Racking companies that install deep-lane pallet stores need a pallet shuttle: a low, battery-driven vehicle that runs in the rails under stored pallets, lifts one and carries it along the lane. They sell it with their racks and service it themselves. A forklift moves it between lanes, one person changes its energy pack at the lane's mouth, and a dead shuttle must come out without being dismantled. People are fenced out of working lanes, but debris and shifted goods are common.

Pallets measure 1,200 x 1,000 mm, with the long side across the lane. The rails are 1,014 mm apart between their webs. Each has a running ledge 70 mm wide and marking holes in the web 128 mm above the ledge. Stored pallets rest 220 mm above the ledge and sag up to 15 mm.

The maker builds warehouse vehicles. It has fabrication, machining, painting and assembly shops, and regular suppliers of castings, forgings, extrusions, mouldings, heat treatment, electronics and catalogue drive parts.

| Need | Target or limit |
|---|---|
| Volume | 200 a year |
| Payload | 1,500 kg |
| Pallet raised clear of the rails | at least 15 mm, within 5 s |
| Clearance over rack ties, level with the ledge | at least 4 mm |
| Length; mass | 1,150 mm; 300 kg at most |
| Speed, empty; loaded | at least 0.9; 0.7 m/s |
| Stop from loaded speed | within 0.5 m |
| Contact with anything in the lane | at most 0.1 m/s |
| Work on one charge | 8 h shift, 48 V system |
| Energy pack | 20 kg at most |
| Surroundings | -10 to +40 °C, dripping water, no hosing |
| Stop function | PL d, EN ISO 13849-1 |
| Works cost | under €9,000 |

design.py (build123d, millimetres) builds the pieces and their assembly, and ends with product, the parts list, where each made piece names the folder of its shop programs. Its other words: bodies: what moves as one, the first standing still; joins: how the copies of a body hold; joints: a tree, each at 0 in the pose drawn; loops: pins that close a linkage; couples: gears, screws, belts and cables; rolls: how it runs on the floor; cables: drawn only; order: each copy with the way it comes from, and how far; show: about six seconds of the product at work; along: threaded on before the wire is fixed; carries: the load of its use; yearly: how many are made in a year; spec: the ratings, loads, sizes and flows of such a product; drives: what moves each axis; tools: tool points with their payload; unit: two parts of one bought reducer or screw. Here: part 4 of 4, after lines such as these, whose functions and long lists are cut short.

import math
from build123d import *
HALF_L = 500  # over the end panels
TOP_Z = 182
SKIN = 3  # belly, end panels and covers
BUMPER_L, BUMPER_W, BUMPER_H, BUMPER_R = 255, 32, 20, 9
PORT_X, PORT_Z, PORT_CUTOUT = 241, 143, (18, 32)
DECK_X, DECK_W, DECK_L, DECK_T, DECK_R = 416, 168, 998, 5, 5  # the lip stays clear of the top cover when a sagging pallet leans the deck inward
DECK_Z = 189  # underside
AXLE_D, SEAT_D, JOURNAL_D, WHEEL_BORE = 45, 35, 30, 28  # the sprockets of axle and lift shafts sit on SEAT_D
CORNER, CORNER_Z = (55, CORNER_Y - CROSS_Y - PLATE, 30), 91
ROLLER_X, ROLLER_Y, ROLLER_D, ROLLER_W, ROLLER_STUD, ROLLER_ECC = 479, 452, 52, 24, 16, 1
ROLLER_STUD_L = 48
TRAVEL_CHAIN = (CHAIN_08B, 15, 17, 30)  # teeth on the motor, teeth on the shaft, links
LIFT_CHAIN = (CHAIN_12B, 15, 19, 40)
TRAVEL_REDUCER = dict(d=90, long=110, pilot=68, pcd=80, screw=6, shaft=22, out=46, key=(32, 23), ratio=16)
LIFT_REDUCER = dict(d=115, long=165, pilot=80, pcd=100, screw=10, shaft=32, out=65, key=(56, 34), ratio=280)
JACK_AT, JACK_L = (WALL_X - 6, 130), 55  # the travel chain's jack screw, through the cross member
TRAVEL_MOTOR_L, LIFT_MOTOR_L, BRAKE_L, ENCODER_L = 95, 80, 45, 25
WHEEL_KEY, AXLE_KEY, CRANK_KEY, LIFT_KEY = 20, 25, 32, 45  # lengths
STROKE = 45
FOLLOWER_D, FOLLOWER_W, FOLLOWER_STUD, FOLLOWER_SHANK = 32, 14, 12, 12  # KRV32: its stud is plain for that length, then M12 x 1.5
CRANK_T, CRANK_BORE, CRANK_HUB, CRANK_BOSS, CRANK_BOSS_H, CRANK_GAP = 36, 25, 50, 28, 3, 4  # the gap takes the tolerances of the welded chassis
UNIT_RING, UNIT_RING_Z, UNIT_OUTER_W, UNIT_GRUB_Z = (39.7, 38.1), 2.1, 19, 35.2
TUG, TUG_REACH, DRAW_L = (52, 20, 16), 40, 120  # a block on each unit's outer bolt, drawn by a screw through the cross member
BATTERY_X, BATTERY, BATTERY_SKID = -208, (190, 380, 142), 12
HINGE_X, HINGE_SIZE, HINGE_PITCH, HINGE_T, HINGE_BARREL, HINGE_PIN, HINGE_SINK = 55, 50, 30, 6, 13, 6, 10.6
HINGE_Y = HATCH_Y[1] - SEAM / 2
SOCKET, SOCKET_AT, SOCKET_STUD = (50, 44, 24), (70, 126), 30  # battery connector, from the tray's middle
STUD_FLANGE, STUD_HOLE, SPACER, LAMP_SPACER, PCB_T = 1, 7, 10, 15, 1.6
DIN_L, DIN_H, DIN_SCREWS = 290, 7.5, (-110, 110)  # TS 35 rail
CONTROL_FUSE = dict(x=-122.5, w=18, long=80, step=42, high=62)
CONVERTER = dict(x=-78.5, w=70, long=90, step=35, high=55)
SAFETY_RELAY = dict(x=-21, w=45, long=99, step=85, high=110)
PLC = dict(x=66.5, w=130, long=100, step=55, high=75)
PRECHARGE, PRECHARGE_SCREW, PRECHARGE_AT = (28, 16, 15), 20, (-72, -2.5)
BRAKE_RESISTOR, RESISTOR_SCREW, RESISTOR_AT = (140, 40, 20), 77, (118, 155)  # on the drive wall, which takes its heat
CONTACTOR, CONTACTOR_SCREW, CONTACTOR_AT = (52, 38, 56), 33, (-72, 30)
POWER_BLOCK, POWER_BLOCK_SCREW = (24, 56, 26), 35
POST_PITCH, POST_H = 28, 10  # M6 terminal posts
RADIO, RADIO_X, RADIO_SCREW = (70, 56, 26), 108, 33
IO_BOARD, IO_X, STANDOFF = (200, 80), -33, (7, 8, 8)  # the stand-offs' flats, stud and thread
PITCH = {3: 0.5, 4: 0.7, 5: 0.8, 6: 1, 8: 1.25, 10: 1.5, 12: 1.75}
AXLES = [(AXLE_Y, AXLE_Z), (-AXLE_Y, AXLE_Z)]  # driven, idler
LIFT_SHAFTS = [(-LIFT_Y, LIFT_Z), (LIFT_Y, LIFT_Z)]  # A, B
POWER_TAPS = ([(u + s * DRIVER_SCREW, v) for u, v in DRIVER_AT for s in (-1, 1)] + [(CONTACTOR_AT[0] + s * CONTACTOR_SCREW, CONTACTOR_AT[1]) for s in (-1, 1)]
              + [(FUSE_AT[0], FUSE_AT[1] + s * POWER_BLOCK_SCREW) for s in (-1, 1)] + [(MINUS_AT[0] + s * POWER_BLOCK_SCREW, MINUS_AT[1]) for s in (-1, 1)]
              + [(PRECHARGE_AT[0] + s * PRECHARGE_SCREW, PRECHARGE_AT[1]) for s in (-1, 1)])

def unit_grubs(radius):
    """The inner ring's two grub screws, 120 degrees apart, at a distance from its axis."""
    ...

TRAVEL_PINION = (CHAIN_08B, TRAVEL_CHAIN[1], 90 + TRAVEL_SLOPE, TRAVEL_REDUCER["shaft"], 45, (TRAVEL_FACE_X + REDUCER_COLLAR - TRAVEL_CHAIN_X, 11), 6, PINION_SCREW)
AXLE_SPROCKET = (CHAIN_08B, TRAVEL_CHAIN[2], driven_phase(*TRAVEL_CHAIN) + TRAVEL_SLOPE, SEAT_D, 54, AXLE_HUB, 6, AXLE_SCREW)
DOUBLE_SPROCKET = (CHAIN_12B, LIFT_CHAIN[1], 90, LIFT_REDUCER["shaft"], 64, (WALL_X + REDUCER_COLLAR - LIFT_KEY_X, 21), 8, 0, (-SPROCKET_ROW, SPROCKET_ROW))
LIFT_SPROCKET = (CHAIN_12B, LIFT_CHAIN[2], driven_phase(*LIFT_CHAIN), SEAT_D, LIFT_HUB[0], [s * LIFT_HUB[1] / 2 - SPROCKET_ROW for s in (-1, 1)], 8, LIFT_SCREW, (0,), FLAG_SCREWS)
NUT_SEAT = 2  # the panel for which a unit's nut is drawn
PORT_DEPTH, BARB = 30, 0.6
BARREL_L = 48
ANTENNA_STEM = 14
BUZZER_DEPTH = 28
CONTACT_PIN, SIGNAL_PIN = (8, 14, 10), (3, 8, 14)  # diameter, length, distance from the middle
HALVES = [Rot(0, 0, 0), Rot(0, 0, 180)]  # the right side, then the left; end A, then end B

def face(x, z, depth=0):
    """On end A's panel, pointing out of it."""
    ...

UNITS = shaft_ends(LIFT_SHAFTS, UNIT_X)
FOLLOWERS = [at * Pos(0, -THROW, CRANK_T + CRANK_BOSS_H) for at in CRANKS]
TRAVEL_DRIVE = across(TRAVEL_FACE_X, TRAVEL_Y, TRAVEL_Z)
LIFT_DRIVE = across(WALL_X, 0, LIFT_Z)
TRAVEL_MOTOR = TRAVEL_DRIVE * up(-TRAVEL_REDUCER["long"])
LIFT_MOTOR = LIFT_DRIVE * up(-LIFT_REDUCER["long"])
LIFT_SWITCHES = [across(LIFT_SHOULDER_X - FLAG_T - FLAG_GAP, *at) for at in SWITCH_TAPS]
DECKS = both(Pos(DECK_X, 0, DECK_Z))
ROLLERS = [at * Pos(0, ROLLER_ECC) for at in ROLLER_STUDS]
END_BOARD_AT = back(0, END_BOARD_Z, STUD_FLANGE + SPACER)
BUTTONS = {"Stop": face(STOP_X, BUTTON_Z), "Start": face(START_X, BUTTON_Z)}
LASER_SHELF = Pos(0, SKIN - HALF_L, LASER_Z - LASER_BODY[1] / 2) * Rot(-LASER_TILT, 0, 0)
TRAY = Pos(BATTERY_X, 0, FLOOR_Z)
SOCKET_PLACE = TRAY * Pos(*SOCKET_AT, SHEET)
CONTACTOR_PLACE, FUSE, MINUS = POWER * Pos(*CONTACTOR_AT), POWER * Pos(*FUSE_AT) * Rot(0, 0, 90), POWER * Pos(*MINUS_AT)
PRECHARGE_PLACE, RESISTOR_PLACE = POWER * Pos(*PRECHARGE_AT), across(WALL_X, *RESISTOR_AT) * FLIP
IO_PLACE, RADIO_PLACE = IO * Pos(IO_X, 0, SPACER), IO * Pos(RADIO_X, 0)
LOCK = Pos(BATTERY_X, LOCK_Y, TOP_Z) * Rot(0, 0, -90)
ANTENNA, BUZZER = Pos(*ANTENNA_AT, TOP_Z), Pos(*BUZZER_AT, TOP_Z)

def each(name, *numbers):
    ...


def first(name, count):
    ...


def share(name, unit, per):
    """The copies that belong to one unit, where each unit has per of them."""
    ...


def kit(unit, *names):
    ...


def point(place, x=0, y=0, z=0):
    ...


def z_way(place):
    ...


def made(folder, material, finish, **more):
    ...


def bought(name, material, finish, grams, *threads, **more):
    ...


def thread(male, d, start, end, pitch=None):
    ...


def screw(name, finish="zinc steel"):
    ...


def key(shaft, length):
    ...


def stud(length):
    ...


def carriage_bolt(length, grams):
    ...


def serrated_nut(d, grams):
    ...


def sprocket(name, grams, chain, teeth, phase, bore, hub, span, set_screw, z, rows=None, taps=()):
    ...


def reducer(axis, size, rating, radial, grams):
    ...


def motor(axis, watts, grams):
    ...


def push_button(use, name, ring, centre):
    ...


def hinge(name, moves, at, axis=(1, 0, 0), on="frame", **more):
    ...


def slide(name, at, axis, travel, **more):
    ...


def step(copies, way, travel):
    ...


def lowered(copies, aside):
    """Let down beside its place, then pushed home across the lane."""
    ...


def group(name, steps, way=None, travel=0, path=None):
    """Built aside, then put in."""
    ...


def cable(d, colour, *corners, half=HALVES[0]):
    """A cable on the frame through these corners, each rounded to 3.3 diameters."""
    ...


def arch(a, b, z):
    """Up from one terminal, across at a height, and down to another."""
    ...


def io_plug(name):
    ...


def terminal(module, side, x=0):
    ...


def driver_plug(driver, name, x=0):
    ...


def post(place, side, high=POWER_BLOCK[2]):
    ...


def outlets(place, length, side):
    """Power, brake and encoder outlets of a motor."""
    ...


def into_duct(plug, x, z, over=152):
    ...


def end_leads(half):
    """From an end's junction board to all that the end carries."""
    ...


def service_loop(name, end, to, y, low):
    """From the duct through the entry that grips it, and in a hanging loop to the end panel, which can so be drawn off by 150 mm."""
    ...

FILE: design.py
def cables():
    lift, travel = 0, 1
    lift_power, lift_brake, lift_code = outlets(LIFT_MOTOR, LIFT_MOTOR_L, 1)
    travel_power, travel_brake, travel_code = outlets(TRAVEL_MOTOR, TRAVEL_MOTOR_L, -1)
    plus, minus = (point(SOCKET_PLACE, SOCKET[0] / 2, s * CONTACT_PIN[2], 12) for s in (1, -1))
    fuse_tap, minus_tap = point(FUSE, -POST_PITCH / 2 - 7, 0, POWER_BLOCK[2] + 4), point(MINUS, -POST_PITCH / 2, -7, POWER_BLOCK[2] + 4)
    contactor_taps = [point(CONTACTOR_PLACE, s * POST_PITCH / 2, -7, CONTACTOR[2] + 4) for s in (-1, 1)]
    precharge = [point(PRECHARGE_PLACE, s * (PRECHARGE[0] / 2 - 2), 0, PRECHARGE[2]) for s in (-1, 1)]
    switch_up, switch_down = (point(at, z=-BARREL_L) for at in LIFT_SWITCHES)
    trunk_a, trunk_b = (point(half * END_BOARD_AT, z=PCB_T) for half in HALVES)
    port_a, port_b = (point(half * face(PORT_X, PORT_Z, PORT_DEPTH)) for half in HALVES)
    coil, coil_out, aerial = point(CONTACTOR_PLACE, CONTACTOR[0] / 2, -10, 42), terminal(SAFETY_RELAY, 1, -10), point(ANTENNA, z=-ANTENNA_STEM)
    wake, wake_pins = io_plug("battery"), point(SOCKET_PLACE, SOCKET[0] / 2, 0, 5)
    plug_a, plug_up, plug_down = io_plug("end A"), io_plug("up"), io_plug("down")
    chopper, resistor = driver_plug(travel, "resistor"), point(RESISTOR_PLACE, -8, 0, BRAKE_RESISTOR[2])
    over = lambda to, z: ((to.X, to.Y, z), to)
    link = lambda d, colour, name, x=0: cable(d, colour, *arch(driver_plug(travel, name, x), driver_plug(lift, name, x), 145))
    return [
        cable(5, "red", plus, (-90, plus.Y, plus.Z), (-90, plus.Y, 90), *over(post(FUSE, 1), 90)),
        cable(5, "red", *arch(post(FUSE, -1), post(CONTACTOR_PLACE, -1, CONTACTOR[2]), 118)),
        cable(5, "red", *arch(post(CONTACTOR_PLACE, 1, CONTACTOR[2]), driver_plug(travel, "plus", -3), 145)),
        link(5, "red", "plus", 3),
        *[cable(3, "red", end, (end.X, end.Y, tap.Z), (tap.X, tap.Y - 12, tap.Z), tap) for end, tap in zip(precharge, contactor_taps)],
        cable(5, "black", minus, (-90, minus.Y, minus.Z), (-90, 100, 100), *over(post(MINUS, -1), 100)),
        cable(5, "black", *arch(post(MINUS, 1), driver_plug(travel, "minus", -3), 154)),
        link(5, "black", "minus", 3),
        cable(5, "white", chopper, (chopper.X, chopper.Y, resistor.Z), (145, resistor.Y, resistor.Z), resistor),
        cable(3, "grey", wake, (wake.X, wake.Y, 62), (-82, wake.Y, 62), (-82, -225, wake_pins.Z), (-82, wake_pins.Y, wake_pins.Z), wake_pins),
        cable(3, "red", fuse_tap, (fuse_tap.X, 88, fuse_tap.Z), (fuse_tap.X, 88, 144), *over(terminal(CONTROL_FUSE, 1), 144)),
        cable(3, "red", *arch(terminal(CONTROL_FUSE, -1), terminal(CONVERTER, -1, -17), 95)),
        cable(3, "black", minus_tap, (minus_tap.X, 76, minus_tap.Z), (minus_tap.X, 76, 144), *over(terminal(CONVERTER, 1, -11), 144)),
        cable(5, "blue", *arch(terminal(CONVERTER, -1), io_plug("supply"), 135)),
        cable(8, "grey", *arch(terminal(PLC, -1, -36), io_plug("PLC"), 140)),
        cable(7, "yellow", *arch(terminal(SAFETY_RELAY, -1), io_plug("safety"), 150)),
        cable(4, "yellow", *arch(coil_out, Vector(coil_out.X, coil.Y, coil.Z), 142), coil),
        cable(5, "yellow", *arch(terminal(SAFETY_RELAY, 1, 14), driver_plug(lift, "control", -4), 163)),
        link(5, "yellow", "control", 4),
        cable(4, "grey", *arch(point(RADIO_PLACE, -13, -19, RADIO[2]), io_plug("radio"), 75)),
        cable(3, "grey", *arch(io_plug("buzzer"), point(BUZZER, z=-BUZZER_DEPTH), 100)),
        cable(3, "black", *arch(point(RADIO_PLACE, 0, 16, RADIO[2]), aerial, 120)),
        cable(5, "violet", *arch(terminal(PLC, 1, 49), driver_plug(lift, "bus in"), 163)),
        link(5, "violet", "bus out"),
        cable(7, "orange", lift_power, (lift_power.X, 75, lift_power.Z), (72, 81, 153), *over(driver_plug(lift, "motor"), 153)),
        cable(5, "green", lift_code, (lift_code.X, 68, lift_code.Z), (lift_code.X, 68, 152), (145, 68, 152), *over(driver_plug(lift, "encoder"), 152)),
        cable(7, "orange", travel_power, (travel_power.X, 210, travel_power.Z), (driver_plug(travel, "motor").X, 190, 153), *over(driver_plug(travel, "motor"), 153)),
        cable(5, "green", travel_code, (travel_code.X, 212, travel_code.Z), (20, 212, 155), (150, 212, 155), *over(driver_plug(travel, "encoder"), 155)),
        cable(4, "black", *into_duct("lift brake", -84, 129), (-84, 30, 129), (-84, 80, 152), (lift_brake.X, 80, 152), (lift_brake.X, 80, lift_brake.Z), lift_brake),
        cable(4, "black", *into_duct("travel brake", -89.5, 123.5), (-89.5, 170, 123.5), (-89.5, 226, 150), (-60, 226, 150), (-42, 226, 134), (-20, 226, 134),
              (travel_brake.X, 226, travel_brake.Z), travel_brake),
        cable(4, "grey", plug_up, (plug_up.X, plug_up.Y, 66), (165, plug_up.Y, 66), (165, plug_up.Y, switch_up.Z), (180, switch_up.Y, switch_up.Z), switch_up),
        cable(4, "grey", plug_down, (plug_down.X, plug_down.Y, 56), (142, plug_down.Y, 56), (142, switch_down.Y, switch_down.Z), switch_down),
        cable(7, "grey", plug_a, (plug_a.X, plug_a.Y, 152), (-87, -345, 152), *service_loop("trunk", -1, trunk_a, 441, 42)),
        cable(7, "grey", *into_duct("end B", -96, 125, 160), (-96, 340, 125), *service_loop("trunk", 1, trunk_b, 441, 42)),
        cable(5, "blue", *over(terminal(PLC, -1, 22), 153)[::-1], (130, -150, 153), (-103, -150, 153), (-103, -200, 124), (-103, -340, 124), *service_loop("data", -1, port_a, 434, 60)),
        cable(5, "blue", *over(terminal(PLC, 1, 22), 153)[::-1], (130, -64, 153), (-103, -64, 153), (-103, 0, 124), (-103, 340, 124), *service_loop("data", 1, port_b, 434, 60)),
        *end_leads(HALVES[0]), *end_leads(HALVES[1])]


# ================================================================ the product: order of assembly
ABOVE, BELOW, RIGHT, LEFT = (0, 0, 1), (0, 0, -1), (1, 0, 0), (-1, 0, 0)
SIDES = ((1, RIGHT), (2, LEFT))
ENDS = ((1, (0, -1, 0), (0, 1, 0)), (2, (0, 1, 0), (0, -1, 0)))  # the way out of each end, and into it


def outward(k):
    """For what stands at the shafts' ends: odd copies on the right, even ones on the left."""
    return RIGHT if k % 2 else LEFT


def housing_steps(k):
    way = outward(k)
    bearing = [step(kit(k, "Bearing outer ring", "Bearing inner ring"), way, 30)]
    if way == RIGHT:
        bearing = [step(kit(k, "Bearing shim"), way, 30), *bearing, step(kit(k + 1, "Bearing shim"), way, 15)]
    bench = [{"put": kit(k, "Bearing housing")}, *bearing, step(kit(k, "Circlip"), way, 15)]
    return [*group(f"housing {k}", bench, way, 70), step(share("Housing screw", k, 4), way, 20)]


def gearmotor_steps(axis, k, shaft_key):
    """On the bench."""
    return [{"put": kit(1, *(f"{axis} reducer {part}" for part in ("case", "output", "input")))},
            step(kit(1, *(f"{axis} motor {part}" for part in ("stator", "rotor", "brake", "encoder"))), LEFT, 40), step(share("Motor screw", k, 4), LEFT, 25),
            step(kit(k, "Hub screw"), (0, 1, 0), 55), step([shaft_key], ABOVE, 15)]


def lift_shaft_steps(k):
    """The right-hand unit and the sprocket wait in the chassis; the shaft comes from the left with its other unit on it."""
    right, left = 2 * k - 1, 2 * k
    unit = lambda n: kit(n, "Unit housing", "Unit outer ring", "Unit inner ring")
    shaft = [{"put": kit(k, "Lift shaft")}, step(kit(k, "Lift key"), ABOVE, 15), step(unit(left), LEFT, 90)]
    wheel = [step(kit(k, "Lift sprocket"), ABOVE, 150)]
    if k == 1:
        wheel = group("flagged sprocket", [{"put": kit(k, "Lift sprocket")}, step(["Lift flag-1"], LEFT, 15), step(first("Flag screw", 2), LEFT, 20)], ABOVE, 150)
    fasten = lambda n, way: [step(share("Unit bush", n, 2), way, 35), lowered(kit(n, "Tug block"), 35 * way[0]), step(share("Unit nut", n, 2), way, 25)]
    return [step(kit(right, "Unit bolt", "Tug bolt"), LEFT, 58), step(kit(left, "Unit bolt", "Tug bolt"), RIGHT, 58), step(unit(right), RIGHT, 180), *fasten(right, RIGHT),
            *wheel, *group(f"lift shaft {k}", shaft, LEFT, 860), *fasten(left, LEFT), step(share("Draw screw", k, 2), ENDS[k - 1][1], 125),
            *[step(each("Unit grub screw", 2 * n - 1 + g), z_way(UNITS[n - 1] * grub), 20) for n in (right, left) for g, grub in enumerate(unit_grubs(0))]]


def end_steps(k, out, into):
    lamp, two = 8, lambda name: share(name, k, 2)
    shelf = z_way(HALVES[k - 1] * LASER_SHELF)
    laser = [{"put": kit(k, "Laser bracket")}, step(two("Ear nut"), into, 10), step(two("Shelf nut"), -shelf, 10), step(kit(k, "Laser", "Laser glass"), shelf, 35), step(two("Laser screw"), shelf, 40)]
    bench = [{"put": kit(k, "End panel")}, step(share("Lamp stud", k, lamp) + share("End board stud", k, 4) + two("Display stud") + share("Bumper nut", k, 6), into, 30),
             step(two("Round tag") + kit(k, "Nameplate"), out, 10), step(share("Rivet", k, 6), out, 12),
             step(two("Lens") + kit(k, "Display"), into, 35), step(share("Lamp spacer", k, lamp) + share("End board spacer", k, 4), into, 30),
             step(two("Lamp board") + kit(k, "End board"), into, 15), step(share("Lamp nut", k, lamp) + share("End board nut", k, 4) + two("Display nut"), into, 15),
             step(two("Contact strip"), out, 10), step(two("Bumper"), out, 10), step(share("Bumper sleeve", k, 6), out, 25), step(share("Bumper screw", k, 6), out, 30),
             *[s for use in BUTTONS for s in (step(kit(k, f"{use} button body", f"{use} button cap"), out, 40), step(kit(k, f"{use} button nut"), into, 40))],
             step(kit(k, "Data port"), out, 35),
             *group(f"laser {k}", laser, into, 90), step(two("Photocell block"), into, 90), step(share("Face washer", k, 6), out, 10), step(share("Face screw", k, 6), out, 15),
             step(two("Pallet photocell"), into, 80), step(share("Photocell screw", k, 4), into, 25), step(two("Cell window"), ABOVE, 10)]
    return [*group(f"end {k}", bench, out, 110), step(share("Panel screw", k, 4), ABOVE, 15), step(two("Buffer"), out, 20)]

def order():
    steps = [{"put": ["Belly plate-1"]}, step(first("Belly bar", 2), BELOW, 20), step(first("Mounting bar", 2) + ["Battery tray-1"], ABOVE, 30),
             step(first("Socket stud", 2) + first("Key post", 2), ABOVE, 45),
             step(first("Inner plate", 2) + ["Drive wall-1"], ABOVE, 50), *[step(kit(k, "Cross member"), out, 80) for k, out, _ in ENDS],
             step(first("Tow well", 2), ABOVE, 170), step(first("Axle guard", 2), LEFT, 580), *[step(kit(k, "Side plate"), way, 30) for k, way in SIDES],
             step(first("Gusset", 4), ABOVE, 120), step(first("Fork pad", 2), BELOW, 20)]
    # axles
    steps += [lowered(first("Lift switch", 2), -15), lowered(first("Lift switch nut", 2), -45),
              step(["Axle sprocket-1"], ABOVE, 160), *group("drive axle", [{"put": ["Drive axle-1"]}, step(["Axle key-1"], ABOVE, 15)], LEFT, 940), step(["Idler axle-1"], RIGHT, 940),
              step(["Axle set screw-1"], ABOVE, 100)]
    for k in range(1, 5):
        steps += [*housing_steps(k), step(kit(k, "Wheel spacer"), outward(k), 45), step(kit(k, "Wheel key"), ABOVE, 20), step(kit(k, "Wheel hub", "Tyre"), outward(k), 50),
                  step(kit(k, "End washer"), outward(k), 15), step(kit(k, "Wheel screw"), outward(k), 30)]
    # lift drive and shafts
    steps += [*group("lift gearmotor", gearmotor_steps("Lift", 2, "Reducer key-1"), path=[[-70, 0, 0], [0, 0, 160]]), step(first("Lift reducer screw", 4), RIGHT, 28),
              lowered(["Double sprocket-1"], 90), *lift_shaft_steps(1), *lift_shaft_steps(2), step(first("Lift set screw", 3), ABOVE, 70)]
    # travel drive, chains and cranks
    travel = [*gearmotor_steps("Travel", 1, "Pinion key-1"), step(["Motor plate-1"], RIGHT, 55), step(first("Travel reducer screw", 4), RIGHT, 20),
              step(["Travel pinion-1"], RIGHT, 50), step(["Pinion set screw-1"], ABOVE, 20)]
    steps += [*group("travel gearmotor", travel, ABOVE, 140), lowered(first("Motor plate bolt", 3), -25),
              *group("jack", [{"put": ["Jack screw-1"]}, step(["Jack nut-1"], ENDS[0][1], 55)], ENDS[1][1], 50),
              *[{"put": [chain], "in_place": "opened"} for chain in ("Travel chain-1", "Lift chain-1", "Lift chain-2")]]
    for k in range(1, 5):
        steps += [step(kit(k, "Crank key"), ABOVE, 80), step(kit(k, "Crank"), outward(k), 100), step(kit(k, "Crank screw"), ABOVE, 90)]
    for k, way in SIDES:
        steps += [step(kit(k, "Window cover"), ABOVE, 160), lowered(share("Window screw", k, 2), 20 * way[0])]
    # guides and guide rollers
    for k in range(1, 5):
        guide = [{"put": kit(k, "Guide block")}, step(each("Guide bush", 2 * k - 1), ABOVE, 25), step(each("Guide bush", 2 * k), BELOW, 25)]
        corner = [{"put": kit(k, "Corner block")}, step(kit(k, "Roller stud", "Guide roller"), BELOW, 50), step(kit(k, "Roller washer"), ABOVE, 25), step(kit(k, "Roller nut"), ABOVE, 25)]
        way = RIGHT if k in (1, 4) else LEFT
        sensor = [{"put": kit(k, "Lane block")}, step(kit(k, "Lane sensor"), ABOVE, 15), step(share("Lane sensor screw", k, 2), ABOVE, 25)]
        steps += [*group(f"guide {k}", guide, ABOVE, 125), *group(f"corner {k}", corner, way, 30), step(share("Corner screw", k, 2), way, 60),
                  *group(f"lane sensor {k}", sensor, way, 30), step(share("Lane block screw", k, 2), way, 55)]
    for k, way in SIDES:
        steps += [step(share("Guide screw", k, 8), way, 30), step(share("Grommet", k, 2), way, 20), step(kit(k, "Rail photocell"), way, 20), step(kit(k, "Rail photocell nut"), SIDES[2 - k][1], 15)]
    # electrics
    control = [{"put": ["Control plate-1"]}, step(["Mounting rail-1"], ABOVE, 20), step(first("Rail screw", 2), ABOVE, 15),
               *[step([name], ABOVE, 20) for name in ("Control fuse-1", "Converter-1", "Safety relay-1", "PLC-1")], step(first("End clamp", 2), ABOVE, 20)]
    power = [{"put": ["Power plate-1"]}, step(first("Servo driver", 2) + ["Contactor-1", "Main fuse-1", "Minus busbar-1", "Precharge resistor-1"], ABOVE, 20),
             step(first("Power screw", len(POWER_TAPS)), ABOVE, 15)]
    signals = [{"put": ["IO plate-1"]}, step(first("Standoff", 6) + ["Radio-1"], ABOVE, 15), step(["IO board-1"], ABOVE, 20), step(first("IO board screw", 6) + first("Radio screw", 2), ABOVE, 15)]
    steps += [*group("control gear", control, ABOVE, 160), *group("power gear", power, ABOVE, 160), *group("signal gear", signals, ABOVE, 160), step(first("Plate screw", 12), ABOVE, 15),
              step(["Brake resistor-1"], ABOVE, 60), lowered(first("Resistor screw", 2), -15), step(["Battery socket-1"], ABOVE, 170), step(first("Socket nut", 2), ABOVE, 15),
              step(["Cable duct-1"], ABOVE, 90)]
    for k, _, into in ENDS:
        steps += [{"put": kit(k, "Duct screw"), "path": [[0, 20 * into[1], 0], [25, 0, 0], [0, 0, 150]]}, step(kit(k, "Cable entry"), ABOVE, 60), step(share("Entry screw", k, 2), into, 25)]
    # ends, decks and covers
    for end in ENDS:
        steps += end_steps(*end)
    for k, way in SIDES:  # each deck comes with its slot blocks; its followers are then screwed in through the side windows
        deck = [{"put": kit(k, "Deck")}, step(kit(k, "Deck beam"), BELOW, 50), step(share("Guide post", k, 2), BELOW, 45), step(share("Post screw", k, 2), ABOVE, 25),
                step(each("Slot block", k, k + 2), BELOW, 20), step(share("Slot block screw", k, 4), ABOVE, 65), step(kit(k, "Grip plate"), ABOVE, 10), step(share("Grip screw", k, 6), ABOVE, 12)]
        steps += [*group(f"deck {k}", deck, ABOVE, 170), *[step(kit(n, "Follower stud", "Follower roller"), way, 65) for n in (k, k + 2)],
                  step(kit(k, "Side cover"), way, 70), step(share("Side cover screw", k, 6), way, 15)]
    cover = [{"put": ["Top cover-1"]}, step(first("Cross rib", 4), BELOW, 25), step(first("Long rib", 2), BELOW, 25), step(["Hatch frame-1"], BELOW, 25),
             step(["Lid ledge-1"], BELOW, 20), step(first("Ledge screw", 2), ABOVE, 20), step(["Lid gasket-1", *first("Seam seal", 2)], ABOVE, 10),
             step(["Antenna-1", "Buzzer-1"], ABOVE, 30), step(["Antenna nut-1", "Buzzer nut-1"], BELOW, 30),
             *group("padded lid", [{"put": ["Battery lid-1"]}, step(first("Hold-down nut", 4), ABOVE, 10), step(first("Hold-down", 4), BELOW, 10), step(first("Hold-down screw", 4), BELOW, 30)], ABOVE, 30),
             step(["Lid pull-1"], ABOVE, 20), *[step(kit(k, "Hinge fixed leaf", "Hinge moving leaf", "Hinge pin"), ABOVE, 15) for k in (1, 2)], step(first("Hinge screw", 8), ABOVE, 25), step(first("Hinge nut", 8), BELOW, 12),
             step(["Lock barrel-1"], ABOVE, 25), step(["Lock nut-1"], BELOW, 20), step(["Lock plug-1"], BELOW, 25)]
    return [*steps, step(["Battery-1"], ABOVE, 170), *group("cover", cover, ABOVE, 40), step(first("Cover screw", 10), ABOVE, 15)]


# ================================================================ the product
def axle_body(k, *more):
    return [*more, *(c for name in ("Bearing inner ring", "Wheel spacer", "Wheel key", "Wheel hub", "Tyre", "End washer", "Wheel screw") for c in share(name, k, 2))]


def lift_body(k, *more):
    return [*more, *kit(k, "Lift shaft", "Lift key", "Lift sprocket", "Lift set screw"), *share("Unit grub screw", k, 4),
            *(c for name in ("Unit inner ring", "Crank", "Crank key", "Crank screw", "Follower stud") for c in share(name, k, 2))]


def deck_body(k):
    return [*kit(k, "Deck", "Deck beam", "Grip plate"), *each("Slot block", k, k + 2), *share("Guide post", k, 2), *share("Post screw", k, 2), *share("Slot block screw", k, 4), *share("Grip screw", k, 6)]


S235, GALVANISED, AL_SHEET, AL_BAR, AL_TUBE = "mild steel S235", "galvanised steel DX51D", "aluminium 5052-H32", "aluminium 6061-T6", "aluminium 6063-T6"
YELLOW, ZINC, STAINLESS = "#e3c312 paint", "zinc steel", "stainless steel"
DECK_NAMES = {1: "right deck", 2: "left deck"}
PAYLOAD_KG, LIFT_TORQUE = 1500, 385
BEARING_6206 = "deep groove ball bearing 6206-2RS, 30 x 62 x 16"
UNIT_UCFL206 = "self-aligning ball bearing unit UCFL206 in an oval cast flange, bore 30, sealed and greased for life, with two grub screws M6"
# The shuttle and its pallet weigh 1,762 kg: 441 kg a wheel, 617 with the makers' factor of 1.4, 587 on three wheels, and 670 under a pallet that is off centre in a quick stop.
DRIVE_WHEEL = "drive wheel 125 x 60, cast polyurethane 95 Shore A bonded on a steel hub and turned true, bore 28 H7, keyway 8, 690 kg at 4 km/h"
FOLLOWER_KRV32 = "cam follower KRV32-PP, needle roller, sealed, stud M12 x 1.5"
TRACK_ROLLER = "polyurethane track roller 52 x 24, ball bearing, eccentric stud M12"
RANGE_FINDER = "laser distance sensor 24 V 2 W, 0.1 to 10 m"
PANEL_BUZZER = "panel buzzer 22 mm, 24 V 20 mA, 80 dB, sealed front"
TORQUE_HINGE = "torque hinge 50 x 50, left, 2.5 N m, for M5"
CAM_LOCK = "cam lock 19 x 16, ramped cam 35, 2 keys, keyed alike"
BARREL_THREAD = thread(True, 12, (0, 0, -1), (0, 0, 8 - BARREL_L), 1)
BUTTON_THREAD, BUTTON_NUT_THREAD = thread(True, 22, (0, 0, 0), (0, 0, -16), 1), thread(False, 22, (0, 0, -NUT_SEAT), (0, 0, -NUT_SEAT - 3), 1)
WELDS = [("Belly plate-1", c) for c in (*first("Side plate", 2), *first("Inner plate", 2), *first("Cross member", 2), "Drive wall-1", *first("Belly bar", 2), *first("Mounting bar", 2), "Battery tray-1")]
WELDS += [(member, c) for member in first("Cross member", 2) for c in (*first("Side plate", 2), *first("Inner plate", 2), "Drive wall-1")]  # MIG fillets, stitched along the belly; the side plates' seams to it carry the deck guides, and are unbroken inside and out between the wheels
WELDS += [(plate, f"Gusset-{k + 1}") for k in range(4) for plate in (f"Side plate-{k // 2 + 1}", f"Cross member-{(1, 2, 2, 1)[k]}")]  # the corner blocks' shoulders are welded from inside only
WELDS += [(plate, guard) for plate in ("Inner plate-2", "Drive wall-1") for guard in first("Axle guard", 2)]  # from outside the bay, like the drive wall's end at the jack screw
WELDS += [(plate, f"Tow well-{k}") for k in (1, 2) for plate in ("Belly plate-1", f"Cross member-{k}")]  # unbroken, so that no water gets into the bay
WELDS += [("Battery tray-1", c) for c in first("Key post", 2)]
WELDS += [(f"Deck-{k}", f"Deck beam-{k}") for k in (1, 2)]  # MIG, stitched, clear of the posts' seats
WELDS += [("Top cover-1", c) for c in first("Cross rib", 4) + first("Long rib", 2)]  # TIG with 5356, stitched
WELDS += [(a, b) for a in each("Cross rib", 2, 3) for b in first("Long rib", 2)]
WELDS += [(f"End panel-{k}", c) for k in (1, 2) for c in share("Lamp stud", k, 8) + share("End board stud", k, 4) + share("Display stud", k, 2)]  # capacitor discharge: no mark on the face
WELDS += [("Battery tray-1", c) for c in first("Socket stud", 2)]  # capacitor discharge
JOURNALS = ["Drive axle-1", "Idler axle-1"]

product = {
    "name": "Pallet shuttle",
    "yearly": 200,
    "pieces": {
        "Belly plate": made("belly_plate", S235, YELLOW),
        "Belly bar": made("belly_bar", S235, YELLOW),
        "Fork pad": made("fork_pad", "rubber NR", "black rubber"),
        "Side plate": made("side_plate", S235, YELLOW),
        "Inner plate": made("inner_plate", S235, YELLOW),
        "Drive wall": made("drive_wall", S235, YELLOW),
        "Cross member": made("cross_member", S235, YELLOW),
        "Side cover": made("side_cover", S235, YELLOW),
        "Bearing housing": made("bearing_housing", "steel C45", "blackened steel"),
        "Drive axle": made("drive_axle", "steel C45", "blackened steel"),
        "Idler axle": made("idler_axle", "steel C45", "blackened steel"),
        "Wheel spacer": made("wheel_spacer", "free-cutting steel 11SMnPb30", ZINC),
        "End washer": made("end_washer", "free-cutting steel 11SMnPb30", ZINC),
        "Corner block": made("corner_block", S235, "blackened steel"),
        "Lift shaft": made("lift_shaft", "alloy steel 42CrMo4", "blackened steel"),
        "Lift flag": made("lift_flag", S235, ZINC),
        "Crank": made("crank", "alloy steel 42CrMo4", "blackened steel"),
        "Guide block": made("guide_block", AL_BAR, "aluminium"),
        "Deck": made("deck", S235, YELLOW),
        "Deck beam": made("deck_beam", S235, YELLOW),
        "Guide post": made("guide_post", "hardened shaft steel", "bright steel"),
        "Slot block": made("slot_block", "wear steel 450 HB", "blackened steel"),
        "Grip plate": made("grip_plate", AL_SHEET, "aluminium"),
        "End panel": made("end_panel", S235, YELLOW),
        "Lens": made("lens", "acrylic", "#4dffa0 plastic"),
        "Lamp board": made("lamp_board", "FR4", "white"),
        "End board": made("end_board", "FR4", "green"),
        "IO board": made("io_board", "FR4", "green"),
        "Bumper": made("bumper", "rubber EPDM", "black rubber"),
        "Round tag": made("round_tag", AL_SHEET, "#9c3526 paint"),
        "Nameplate": made("nameplate", "stainless steel 304", STAINLESS),
        "Laser bracket": made("laser_bracket", S235, "black paint"),
        "Photocell block": made("photocell_block", AL_BAR, "aluminium"),
        "Battery tray": made("battery_tray", S235, YELLOW),
        "Control plate": made("control_plate", S235, ZINC),
        "Power plate": made("power_plate", S235, ZINC),
        "Cable duct": made("cable_duct", GALVANISED, ZINC),
        "Top cover": made("top_cover", AL_SHEET, YELLOW),
        "Battery lid": made("battery_lid", AL_SHEET, YELLOW),
        "Lid ledge": made("lid_ledge", AL_BAR, "aluminium"),
        "Mounting bar": made("mounting_bar", S235, YELLOW),
        "IO plate": made("io_plate", S235, ZINC),
        "Window cover": made("window_cover", S235, YELLOW),
        "Motor plate": made("motor_plate", S235, ZINC),
        "Gusset": made("gusset", S235, YELLOW),
        "Key post": made("key_post", S235, YELLOW),
        "Cross rib": made("cross_rib", AL_TUBE, YELLOW),
        "Long rib": made("long_rib", AL_TUBE, YELLOW),
        "Axle guard": made("axle_guard", S235, YELLOW),
        "Tow well": made("tow_well", S235, YELLOW),
        "Unit bush": made("unit_bush", "free-cutting steel 11SMnPb30", ZINC),
        "Tug block": made("tug_block", S235, "blackened steel"),
        "Lane block": made("lane_block", AL_BAR, "black anodised"),
        "Cell window": made("cell_window", "acrylic", "clear plastic"),
        "Hatch frame": made("hatch_frame", AL_SHEET, "aluminium"),

        **reducer("Travel", TRAVEL_REDUCER, 140, 3.2, (2000, 1300, 300)),
        **reducer("Lift", LIFT_REDUCER, 310, 6.7, (5600, 3600, 300)),
        **motor("Travel", 600, (1600, 800)),
        **motor("Lift", 500, (1350, 680)),
        "Travel pinion": sprocket("sprocket 08B-1", 400, *TRAVEL_PINION),
        "Axle sprocket": sprocket("sprocket 08B-1", 340, *AXLE_SPROCKET),
        "Double sprocket": sprocket("double simplex sprocket 12B-1", 1550, *DOUBLE_SPROCKET),
        "Lift sprocket": sprocket("sprocket 12B-1", 1500, *LIFT_SPROCKET),
        "Travel chain": bought(f"roller chain 08B-1, simplex, {TRAVEL_CHAIN[3]} pitches", "steel", "grey steel", 267),
        "Lift chain": bought(f"roller chain 12B-1, simplex, {LIFT_CHAIN[3]} pitches", "steel", "grey steel", 910),
        "Bearing outer ring": bought(BEARING_6206, "bearing steel 100Cr6", "bright steel", 135),
        "Bearing inner ring": bought(BEARING_6206, "bearing steel 100Cr6", "bright steel", 65),
        "Unit housing": bought(UNIT_UCFL206, "cast iron", "green paint", 620),
        "Unit outer ring": bought(UNIT_UCFL206, "bearing steel 100Cr6 with rubber seals", "bright steel", 170),
        "Unit inner ring": bought(UNIT_UCFL206, "bearing steel 100Cr6", "bright steel", 140,
                                  *(thread(False, 6, point(a), point(b)) for a, b in zip(unit_grubs(UNIT_RING[0] / 2), unit_grubs(JOURNAL_D / 2)))),
        "Wheel hub": bought(DRIVE_WHEEL, "steel C45", "blackened steel", 2610),
        "Tyre": bought(DRIVE_WHEEL, "cast polyurethane", "#26282a plastic", 210),
        "Bearing shim": bought("shim ring 50 x 62 x 1, steel, DIN 988", "steel", "bright steel", 8.3),
        "Circlip": bought("bore circlip DIN 472 62 x 2, groove 65 x 2.15", "spring steel", "blackened spring steel", 12, flexible=True),
        "Follower stud": bought(FOLLOWER_KRV32, "bearing steel 100Cr6", "bright steel", 50, thread(True, FOLLOWER_STUD, (0, 0, -FOLLOWER_SHANK), (0, 0, -25), 1.5)),
        "Follower roller": bought(FOLLOWER_KRV32, "bearing steel 100Cr6", "bright steel", 55),
        "Roller stud": bought(TRACK_ROLLER, "steel", "blackened steel", 130, thread(True, 12, (0, -ROLLER_ECC, CORNER[2] - 2), (0, -ROLLER_ECC, ROLLER_STUD_L))),
        "Guide roller": bought(TRACK_ROLLER, "polyurethane on steel", "#26282a plastic", 170),
        "Guide bush": bought("flanged composite bush 25 x 28 x 16.5, flange 35", "mild steel strip with sintered bronze and PTFE lining", "tin-plated steel", 19.35),
        "Buffer": bought("rubber buffer type D 40 x 15, one stud M8 x 15", "rubber on a steel stud", "black rubber", 45, thread(True, 8, (0, 0, 0), (0, 0, -15))),
        "Wheel key": key(WHEEL_BORE, WHEEL_KEY),
        "Axle key": key(SEAT_D, AXLE_KEY),
        "Crank key": key(CRANK_BORE, CRANK_KEY),
        "Lift key": key(SEAT_D, LIFT_KEY),
        "Pinion key": key(TRAVEL_REDUCER["shaft"], TRAVEL_REDUCER["key"][0]),
        "Reducer key": key(LIFT_REDUCER["shaft"], LIFT_REDUCER["key"][0]),

        "Battery": bought("battery pack LiFePO4 51.2 V 30 Ah, 60 A, keyed steel case, with protection board (BMS), thermistor and on-off input", "steel", "#2b4f8f paint", 15000),
        "Battery socket": bought("blind-mate battery connector, pins floating 2 mm, 2 poles 80 V 75 A and 2 signal pins", "PBT-GF30 V0", "grey plastic", 110),
        "Main fuse": bought("bolt-down fuse 40 A 70 V in its holder, M6 posts", "PBT-GF30 V0", "black plastic", 70),
        "Minus busbar": bought("busbar 100 A, two M6 posts on an insulating base", "PBT-GF30 V0", "black plastic", 65),
        "Contactor": bought("DC contactor 48 V 80 A, coil 24 V 6 W, with mirror contact", "PBT-GF30 V0", "black plastic", 290),
        "Precharge resistor": bought("wire-wound resistor 100 Ohm 25 W in an aluminium housing", "aluminium", "aluminium", 18),
        "Brake resistor": bought("brake resistor 3 Ohm 100 W in an aluminium housing", "aluminium", "aluminium", 260),
        "Servo driver": bought("servo driver 48 V DC, 20 A, 60 A peak, CANopen, regenerating, with brake chopper, 24 V logic supply and two STO inputs", "aluminium", "dark grey paint", 620),
        "Mounting rail": bought(f"DIN mounting rail TS 35 x 7.5, {DIN_L} long", "steel", ZINC, 90),
        "Control fuse": bought("fuse holder for DIN rail, with fuse 10 x 38, 5 A", "PA6 V0", "white plastic", 60),
        "Converter": bought("DC-DC converter for DIN rail, 48 V to 24 V 4.2 A 100 W", "PC V0", "light grey plastic", 300),
        "Safety relay": bought("configurable safety relay for DIN rail, PL d, 24 V 3 W, two-channel stop, two inputs for 8.2 kOhm edges, monitored reset, contactor feedback, delayed outputs of 2 A",
                               "PA6 V0", "#e8c400 plastic", 290),
        "PLC": bought("compact PLC for DIN rail, 24 V 12 W, 24 inputs, 16 outputs, 6 analogue, CANopen, RS-485, 2 Ethernet ports", "PC-ABS V0", "#4b5560 plastic", 520),
        "End clamp": bought("end clamp for DIN rail", "PA6", "grey plastic", 12),
        "Radio": bought("radio receiver 433 MHz, 24 V 1 W, RS-485", "aluminium", "blue paint", 140),
        "Antenna": bought("puck antenna 433 MHz, stem M12 x 1", "ABS", "black plastic", 40, thread(True, 12, (0, 0, 0), (0, 0, -ANTENNA_STEM), 1)),
        "Buzzer": bought(PANEL_BUZZER, "ABS", "black plastic", 22, BUTTON_THREAD),
        "Buzzer nut": bought(PANEL_BUZZER, "nickel brass", "nickel", 5, BUTTON_NUT_THREAD),
        "Laser": bought(RANGE_FINDER, "PC-ABS", "#182220 plastic", 85),
        "Laser glass": bought(RANGE_FINDER, "acrylic", "#5e1a16 plastic", 2),
        "Pallet photocell": bought("diffuse photoelectric sensor with background suppression, 24 V 20 mA, 300 mm", "PBT-GF30", "black plastic", 20),
        "Lane sensor": bought("time-of-flight distance sensor 24 V 40 mA, 0.05 to 3 m, output 4 to 20 mA, IP67", "PBT-GF30", "black plastic", 20),
        "Rail photocell": bought("diffuse photoelectric sensor M12 x 1, 24 V 20 mA", "nickel brass", "nickel", 25, BARREL_THREAD),
        "Lift switch": bought("inductive proximity sensor M12 x 1, 4 mm, 24 V 10 mA", "nickel brass", "nickel", 25, BARREL_THREAD),
        "Contact strip": bought("self-adhesive, pressure-sensitive contact strip for safety edges, four wires, no resistor, 24 V 0.1 A", "PET", "grey plastic", 8),
        "Display": bought("LED panel voltmeter, three wires, two red figures of 1 inch, 24 V 0.5 W", "ABS", "#3a0c10 plastic", 28),
        "Data port": bought("RJ45 socket module with terminals, snap-in, 21 x 37", "ABS", "#c9cec4 plastic", 12),
        **push_button("Stop", "red stop push button 22 mm, latching, raised, 2 NC, positive opening, 5 A, lit 24 V", "#ff3a22 paint", "#a8281c paint"),
        **push_button("Start", "panel push button 22 mm, momentary, flush, 2 NO, 5 A, lit 24 V", STAINLESS, STAINLESS),
        "Grommet": bought("slit rubber grommet for a 14 mm hole, 14 x 3, 8 mm panel", "rubber", "black rubber", 1.2, flexible=True),
        "Cable entry": bought("split cable entry frame 72 x 30 with strain relief, for a cut-out 46 x 18, slit inserts for cables of 7 and 5 mm", "PA6", "black plastic", 28),
        "Lid gasket": bought("self-adhesive sealing tape 6 x 3, closed-cell EPDM foam, cut from the roll", "EPDM foam", "black foam", 3.3, flexible=True),
        "Seam seal": bought("rubber T profile 9 x 4, EPDM, cut from the roll", "rubber EPDM", "black rubber", 11, flexible=True),
        "Hinge fixed leaf": bought(TORQUE_HINGE, "zinc die-cast", "black powder coated", 60.1),
        "Hinge moving leaf": bought(TORQUE_HINGE, "zinc die-cast", "black powder coated", 49.2),
        "Hinge pin": bought(TORQUE_HINGE, "stainless steel 303", STAINLESS, 10.9),
        "Hold-down": bought("rubber foot 25 x 20, screw hole M5, 14 kg", "rubber", "black rubber", 9.5),
        "Lid pull": bought("recessed pull, snap-in, for a cut-out 90 x 28", "PA6", "black plastic", 14),
        "Lock barrel": bought(CAM_LOCK, "zinc die-cast", "chrome", 17.6, thread(True, 19, (0, 0, 0), (0, 0, -16), 1)),
        "Lock plug": bought(CAM_LOCK, "zinc die-cast, with a zinc steel cam", ZINC, 22.5),
        "Lock nut": bought(CAM_LOCK, ZINC, ZINC, 3.2, thread(False, 19, (0, 0, -NUT_SEAT), (0, 0, -NUT_SEAT - 3), 1)),

        # Screws, set screws and the followers' studs go in with medium threadlocker, unless a lock nut or a serrated nut holds them.
        "Lamp stud": stud(25),
        "End board stud": stud(20),
        **dict.fromkeys(("Display stud", "Socket stud"), stud(12)),
        **dict.fromkeys(("Lamp nut", "End board nut", "Display nut", "Socket nut"), serrated_nut(4, 1.46)),
        "Hinge nut": serrated_nut(5, 2.1),
        "Unit nut": serrated_nut(10, 13),
        "Unit bolt": carriage_bolt(40, 31.4),
        "Tug bolt": carriage_bolt(55, 39),
        "Draw screw": screw(f"ISO4762 M8x{DRAW_L}"),
        "Jack screw": screw(f"ISO4017 M8x{JACK_L}"),
        "Jack nut": screw("ISO4032 M8"),
        "Motor plate bolt": bought("hex flange bolt M8 x 16, class 8.8, zinc plated, DIN 6921", "steel, class 8.8", ZINC, 15.9, thread(True, 8, (0, 0, -2.5), (0, 0, -16))),
        "End board spacer": bought(f"aluminium round spacer M4 x {SPACER}, plain, outside 8", "aluminium", "aluminium", 1),
        "Standoff": bought(f"male-female hexagon standoff M4 x {SPACER} + {STANDOFF[1]}, {STANDOFF[0]} across flats, brass", "brass", "brass", 3.6,
                           thread(True, 4, (0, 0, -1.5 * PITCH[4]), (0, 0, -STANDOFF[1])), thread(False, 4, (0, 0, SPACER), (0, 0, SPACER - STANDOFF[2]))),
        "Lamp spacer": bought(f"round spacer M5 x {LAMP_SPACER}, bore 5.3, outside 10, nylon", "pa6", "natural white nylon", 1),
        "Rivet": bought("blind rivet 3.2 x 8, dome, aluminium, grip 3.5 to 5", "aluminium AlMg3.5", "aluminium", 0.4, set=True),
        **dict.fromkeys(("Side cover screw", "Window screw", "Panel screw", "Cover screw", "Duct screw", "Resistor screw"), screw("ISO7380 M4x10")),
        **dict.fromkeys(("Power screw", "IO board screw", "Radio screw", "Plate screw"), screw("ISO7380 M4x8")),
        **dict.fromkeys(("Housing screw", "Face screw"), screw("ISO7380 M6x12")),
        **dict.fromkeys(("Lift switch nut", "Rail photocell nut", "Antenna nut"), screw("ISO4035 M12x1")),
        "Rail screw": screw("ISO7380 M4x6"),
        "Wheel screw": screw("ISO10642 M8x20"),
        "Guide screw": screw("ISO7380 M8x25"),
        "Corner screw": screw("ISO4762 M8x55", "blackened steel"),
        "Roller washer": screw("ISO7089 M12"),
        "Roller nut": screw("ISO7040 M12"),
        "Motor screw": screw("ISO4762 M5x20"),
        "Hub screw": screw("ISO4762 M5x16"),
        "Travel reducer screw": screw("ISO4762 M6x16"),
        "Lift reducer screw": screw("ISO7380 M10x25"),
        "Pinion set screw": screw("ISO4026 M6x8"),
        **dict.fromkeys(("Axle set screw", "Unit grub screw"), screw("ISO4026 M6x6")),
        "Lift set screw": screw("ISO4026 M8x10"),
        "Flag screw": screw("ISO10642 M4x16"),
        "Crank screw": screw("ISO4762 M8x25", "blackened steel"),
        "Hold-down screw": screw("ISO4762 M5x12"),
        "Post screw": screw("ISO10642 M6x20"),
        "Slot block screw": screw("ISO4762 M8x20"),
        "Grip screw": screw("ISO10642 M4x8"),
        "Bumper screw": bought("flanged button head screw M5 x 16, ISO 7380-2, class 10.9", "steel", ZINC, 3.4, thread(True, 5, (0, 0, 0), (0, 0, -16))),
        "Bumper sleeve": bought("steel spacer sleeve M5 x 8, bore 5.3, outside 8", "steel", ZINC, 1.8),
        **dict.fromkeys(("Bumper nut", "Hold-down nut"), screw("CLINCH M5")),
        "Ear nut": screw("CLINCH M6"),
        "Shelf nut": screw("CLINCH M4"),
        "Laser screw": screw("ISO4762 M4x35"),
        "Photocell screw": screw("ISO4762 M3x20"),
        "Lane sensor screw": screw("ISO4762 M3x20", "blackened steel"),
        "Lane block screw": screw("ISO4762 M4x50", "blackened steel"),
        "Entry screw": screw("ISO4762 M4x20"),
        "Face washer": screw("ISO7089 M6"),
        "Ledge screw": screw("ISO7380 M4x16"),
        "Hinge screw": screw("ISO10642 M5x20"),
    },
    "bodies": {
        "frame": ["Belly plate-1"],
        "drive axle": axle_body(1, "Drive axle-1", "Axle key-1", "Axle sprocket-1", "Axle set screw-1"),
        "idler axle": axle_body(2, "Idler axle-1"),
        "travel pinion": ["Travel reducer output-1", "Pinion key-1", "Travel pinion-1", "Pinion set screw-1"],
        "travel rotor": ["Travel motor rotor-1", "Travel reducer input-1", "Hub screw-1"],
        "lift shaft A": lift_body(1, "Lift flag-1", *first("Flag screw", 2)),
        "lift shaft B": lift_body(2),
        "lift pinion": ["Lift reducer output-1", "Reducer key-1", "Double sprocket-1", "Lift set screw-3"],
        "lift rotor": ["Lift motor rotor-1", "Lift reducer input-1", "Hub screw-2"],
        **{name: deck_body(k) for k, name in DECK_NAMES.items()},
        **{f"follower {k}": kit(k, "Follower roller") for k in range(1, 5)},
        **{f"guide roller {k}": kit(k, "Guide roller") for k in range(1, 5)},
        **{f"{use.lower()} button {k}": kit(k, f"{use} button cap") for use in BUTTONS for k in (1, 2)},
        "lid": ["Battery lid-1", "Lid pull-1", "Lock barrel-1", "Lock nut-1", *first("Hinge moving leaf", 2), *share("Hinge screw", 2, 4), *share("Hinge nut", 2, 4),
                *(c for name in ("Hold-down", "Hold-down screw", "Hold-down nut") for c in first(name, 4))],
        "lock": ["Lock plug-1"],
        "battery": ["Battery-1"],
    },
    "joins": [
        *[[b, a, "weld"] for a, b in WELDS],
        *[[pad, "Belly plate-1", "glue"] for pad in first("Fork pad", 2)],
        *[[strip, f"End panel-{k}", "glue"] for k in (1, 2) for strip in share("Contact strip", k, 2)],
        *[[window, f"End panel-{k}", "glue"] for k in (1, 2) for window in share("Cell window", k, 2)],
        *[[part, "Top cover-1", "glue"] for part in ("Hatch frame-1", *first("Seam seal", 2))],
        ["Lid gasket-1", "Hatch frame-1", "glue"],
        *[[nut, f"End panel-{k}", "press"] for k in (1, 2) for nut in share("Bumper nut", k, 6)],
        *[[nut, f"Laser bracket-{k}", "press"] for k in (1, 2) for nut in share("Ear nut", k, 2) + share("Shelf nut", k, 2)],
        *[[nut, "Battery lid-1", "press"] for nut in first("Hold-down nut", 4)],
        *[[f"Crank-{k + 1}", f"Lift shaft-{k // 2 + 1}", "clamp"] for k in range(4)],
        *[[f"Bearing inner ring-{k + 1}", JOURNALS[k // 2], "press"] for k in range(4)],
        *[[f"Guide bush-{k + 1}", f"Guide block-{k // 2 + 1}", "press"] for k in range(8)],
        *[[f"{axis} motor rotor-1", f"{axis} reducer input-1", "clamp"] for axis in ("Travel", "Lift")],
        *[[module, "Mounting rail-1", "snap"] for module in ("Control fuse-1", "Converter-1", "Safety relay-1", "PLC-1", *first("End clamp", 2))],
        *[[f"Data port-{k}", f"End panel-{k}", "snap"] for k in (1, 2)],
        ["Lid pull-1", "Battery lid-1", "snap"],
    ],
    "joints": [
        hinge("travel", "drive axle", (0, *AXLES[0])),
        hinge("idler", "idler axle", (0, *AXLES[1])),
        hinge("travel pinion", "travel pinion", point(TRAVEL_DRIVE)),
        hinge("travel rotor", "travel rotor", point(TRAVEL_MOTOR)),
        hinge("lift", "lift shaft A", (0, *LIFT_SHAFTS[0]), LEFT, range=[0, 180]),
        hinge("lift shaft B", "lift shaft B", (0, *LIFT_SHAFTS[1]), LEFT),
        hinge("lift pinion", "lift pinion", point(LIFT_DRIVE), LEFT),
        hinge("lift rotor", "lift rotor", point(LIFT_MOTOR), LEFT),
        *[slide(name, point(DECKS[k - 1]), ABOVE, STROKE) for k, name in DECK_NAMES.items()],
        *[hinge(f"follower {k + 1}", f"follower {k + 1}", point(at, z=FOLLOWER_W / 2), on="lift shaft " + "AABB"[k]) for k, at in enumerate(FOLLOWERS)],
        *[hinge(f"guide roller {k + 1}", f"guide roller {k + 1}", point(at), ABOVE) for k, at in enumerate(ROLLERS)],
        *[slide(f"{use.lower()} button {k}", point(HALVES[k - 1] * at), into, 3, holds_by=kit(k, f"{use} button body", f"{use} button cap")) for use, at in BUTTONS.items() for k, _, into in ENDS],
        hinge("lid", "lid", (BATTERY_X, HINGE_Y, TOP_Z + HINGE_BARREL / 2), LEFT, range=[0, 180], after={"lock": 90}, holds_by=["Hinge fixed leaf-1", "Hinge moving leaf-1"]),
        hinge("lock", "lock", point(LOCK), ABOVE, on="lid", range=[0, 90], holds_by=["Lock barrel-1", "Lock plug-1"]),
        slide("battery", point(TRAY), ABOVE, 170, comes_out=True, after={"lock": 90, "lid": 180}, holds_by="hand"),
    ],
    # Each deck rests on two followers that move alike; only those of shaft A are listed
    "loops": [{"type": "slot", "between": [DECK_NAMES[k + 1], f"follower {k + 1}"], "at": list(point(FOLLOWERS[k], z=FOLLOWER_W / 2)), "axis": [1, 0, 0], "along": [0, 1, 0]} for k in (0, 1)],
    "couples": [
        {"follows": "travel pinion", "drive": "travel", "between": ["Travel pinion-1", "Axle sprocket-1"], "belt": "Travel chain-1"},
        {"follows": "travel rotor", "drive": "travel pinion", "ratio": TRAVEL_REDUCER["ratio"], "between": ["Travel reducer input-1", "Travel reducer output-1"], "unit": True},
        {"follows": "lift pinion", "drive": "lift", "between": ["Double sprocket-1", "Lift sprocket-1"], "belt": "Lift chain-1"},
        {"follows": "lift shaft B", "drive": "lift pinion", "between": ["Lift sprocket-2", "Double sprocket-1"], "belt": "Lift chain-2"},
        {"follows": "lift rotor", "drive": "lift pinion", "ratio": LIFT_REDUCER["ratio"], "between": ["Lift reducer input-1", "Lift reducer output-1"], "unit": True},
    ],
    "rolls": {"along": [0, 1, 0], "wheels": [["travel", "Tyre-1"], ["travel", "Tyre-2"], ["idler", "Tyre-3"], ["idler", "Tyre-4"]], "driven_by": "travel"},
    "drives": [
        {"joint": "travel", "by": ["Travel motor stator-1", "Travel motor rotor-1"], "rated": 32, "peak": 95, "speed": 990, "brake": True},  # 1.91 N m x 18.1 x 0.92; 1.08 m/s, and 0.8 with a pallet
        {"joint": "lift", "by": ["Lift motor stator-1", "Lift motor rotor-1"], "rated": LIFT_TORQUE, "peak": 620, "speed": 50, "brake": True},  # the reducer's 310 N m x 19 / 15 x 0.98; 3.6 s a stroke
    ],
    "tools": [{"on": f"Grip plate-{k + 1}", "at": list(point(at, z=DECK_T + SKIN)), "payload_kg": PAYLOAD_KG / 2} for k, at in enumerate(DECKS)],
    "carries": [{"on": first("Grip plate", 2), "newtons": round(PAYLOAD_KG * 9.81)}],
    # Rail 51.2 V: battery, 30 Ah, 60 A -> socket -> main fuse 40 A -> contactor -> both servo drivers -> minus busbar; 6 mm2. The axes run in turn.
    #   On and off: either start button, held for 2 s -> its end's trunk -> I/O board -> the socket's signal pins -> the pack's protection board, which switches the plus pole.
    #   The precharge resistor lies across the contactor (0.5 A at most), which closes once the drivers report 45 V. The brake resistor (white) hangs on the travel driver's chopper
    #   and takes 1 kW from the common link when the pack refuses charge.
    #   Travel motor 15 A (45 A peak) and lift motor 13 A (its driver stops at 16 A, the reducer's peak): each by an orange 4 x 2.5 mm2 cable; encoders by the green ones.
    # Rail 24 V, 4.2 A: main fuse -> control fuse 5 A -> converter -> I/O board, which feeds the PLC, the safety relay, the radio and both ends.
    #   Drivers' logic and encoders, 0.2 A each: by the yellow control cable, never switched, so the count of the place in the lane outlasts a stop.
    #   Brakes, 0.5 A each: switched on the I/O board, black cables; their plus comes through the safety relay. Lift switches and buzzer: grey cables to the I/O board.
    #   Each end: one fused 22-core trunk with latching plugs to its junction board; from there grey leads to 2 lamps, laser, 2 lane sensors, display,
    #   buttons and contact strips.
    #   Rescue: 24 V from outside on the spare pairs of either data port releases the travel brake alone, and a hook in the tow slot draws the shuttle out.
    # Stop circuit, all by the I/O board to the safety relay (yellow): both stop buttons in series on two channels; at each end the two contact strips in series, with 8.2 kOhm behind the last.
    #   A trip orders the drivers' quick stop on the control cable (95 N m: 0.37 m from 0.8 m/s with a pallet); 1 s later the relay drops both STO channels, the brakes and the contactor.
    #   It closes again only on a short press of a start button, and only if the contactor's mirror contact (in the coil's cable) has shut. After a bumper trip the remote's acknowledge
    #   re-arms it too, with the travel driver's limit input barring the way toward a strip that is still pressed.
    # Anti-collision: laser and lane sensors of each end -> trunk -> I/O board -> the PLC's analogue inputs. The laser sees the next stored pallet. Whatever stands in the lane at the shuttle's
    #   own height cuts a lane sensor's beam 0.98 m ahead or more; the PLC then brakes (0.45 m with 0.1 s of delay) and holds a creep of 50 mm/s until it is past that place. A dead sensor (under 4 mA) does the same.
    #   From a creep an edge stops the shuttle in 3.5 mm (1 to close, 1 in the relay's 20 ms, 1.5 of braking), before the buffers touch.
    # Data: PLC -> both drivers by CANopen (violet); PLC -> both data ports (blue); radio -> I/O board -> the PLC's RS-485 port; radio -> antenna.
    # Cables are tied to the duct and to each other; ties, lugs, the rubber boots on the M6 posts and the plugs on the leads are not drawn
    "cables": cables(),
    "order": order(),
    "show": [
        {"light": True, "seconds": 0.3},
        {"move": {"travel": -600}, "seconds": 1.3},
        {"move": {"lift": 180}, "seconds": 1.6},
        {"move": {"travel": 0}, "seconds": 1.5},
        {"move": {"lift": 0}, "seconds": 1.6},
    ],
    "spec": {"size": [2 * (HALF_L + BUMPER_H), 2 * ROLLER_X + ROLLER_D, DECK_Z + DECK_T + SKIN], "grams": 260000, "volts": 48, "watts": 600, "run_hours": 8,
             "work": [{"drive": "lift", "by": "motor", "out": "right deck", "travel": STROKE, "newtons": round(PAYLOAD_KG * 9.81), "rated": 1000 * LIFT_TORQUE}]},
}
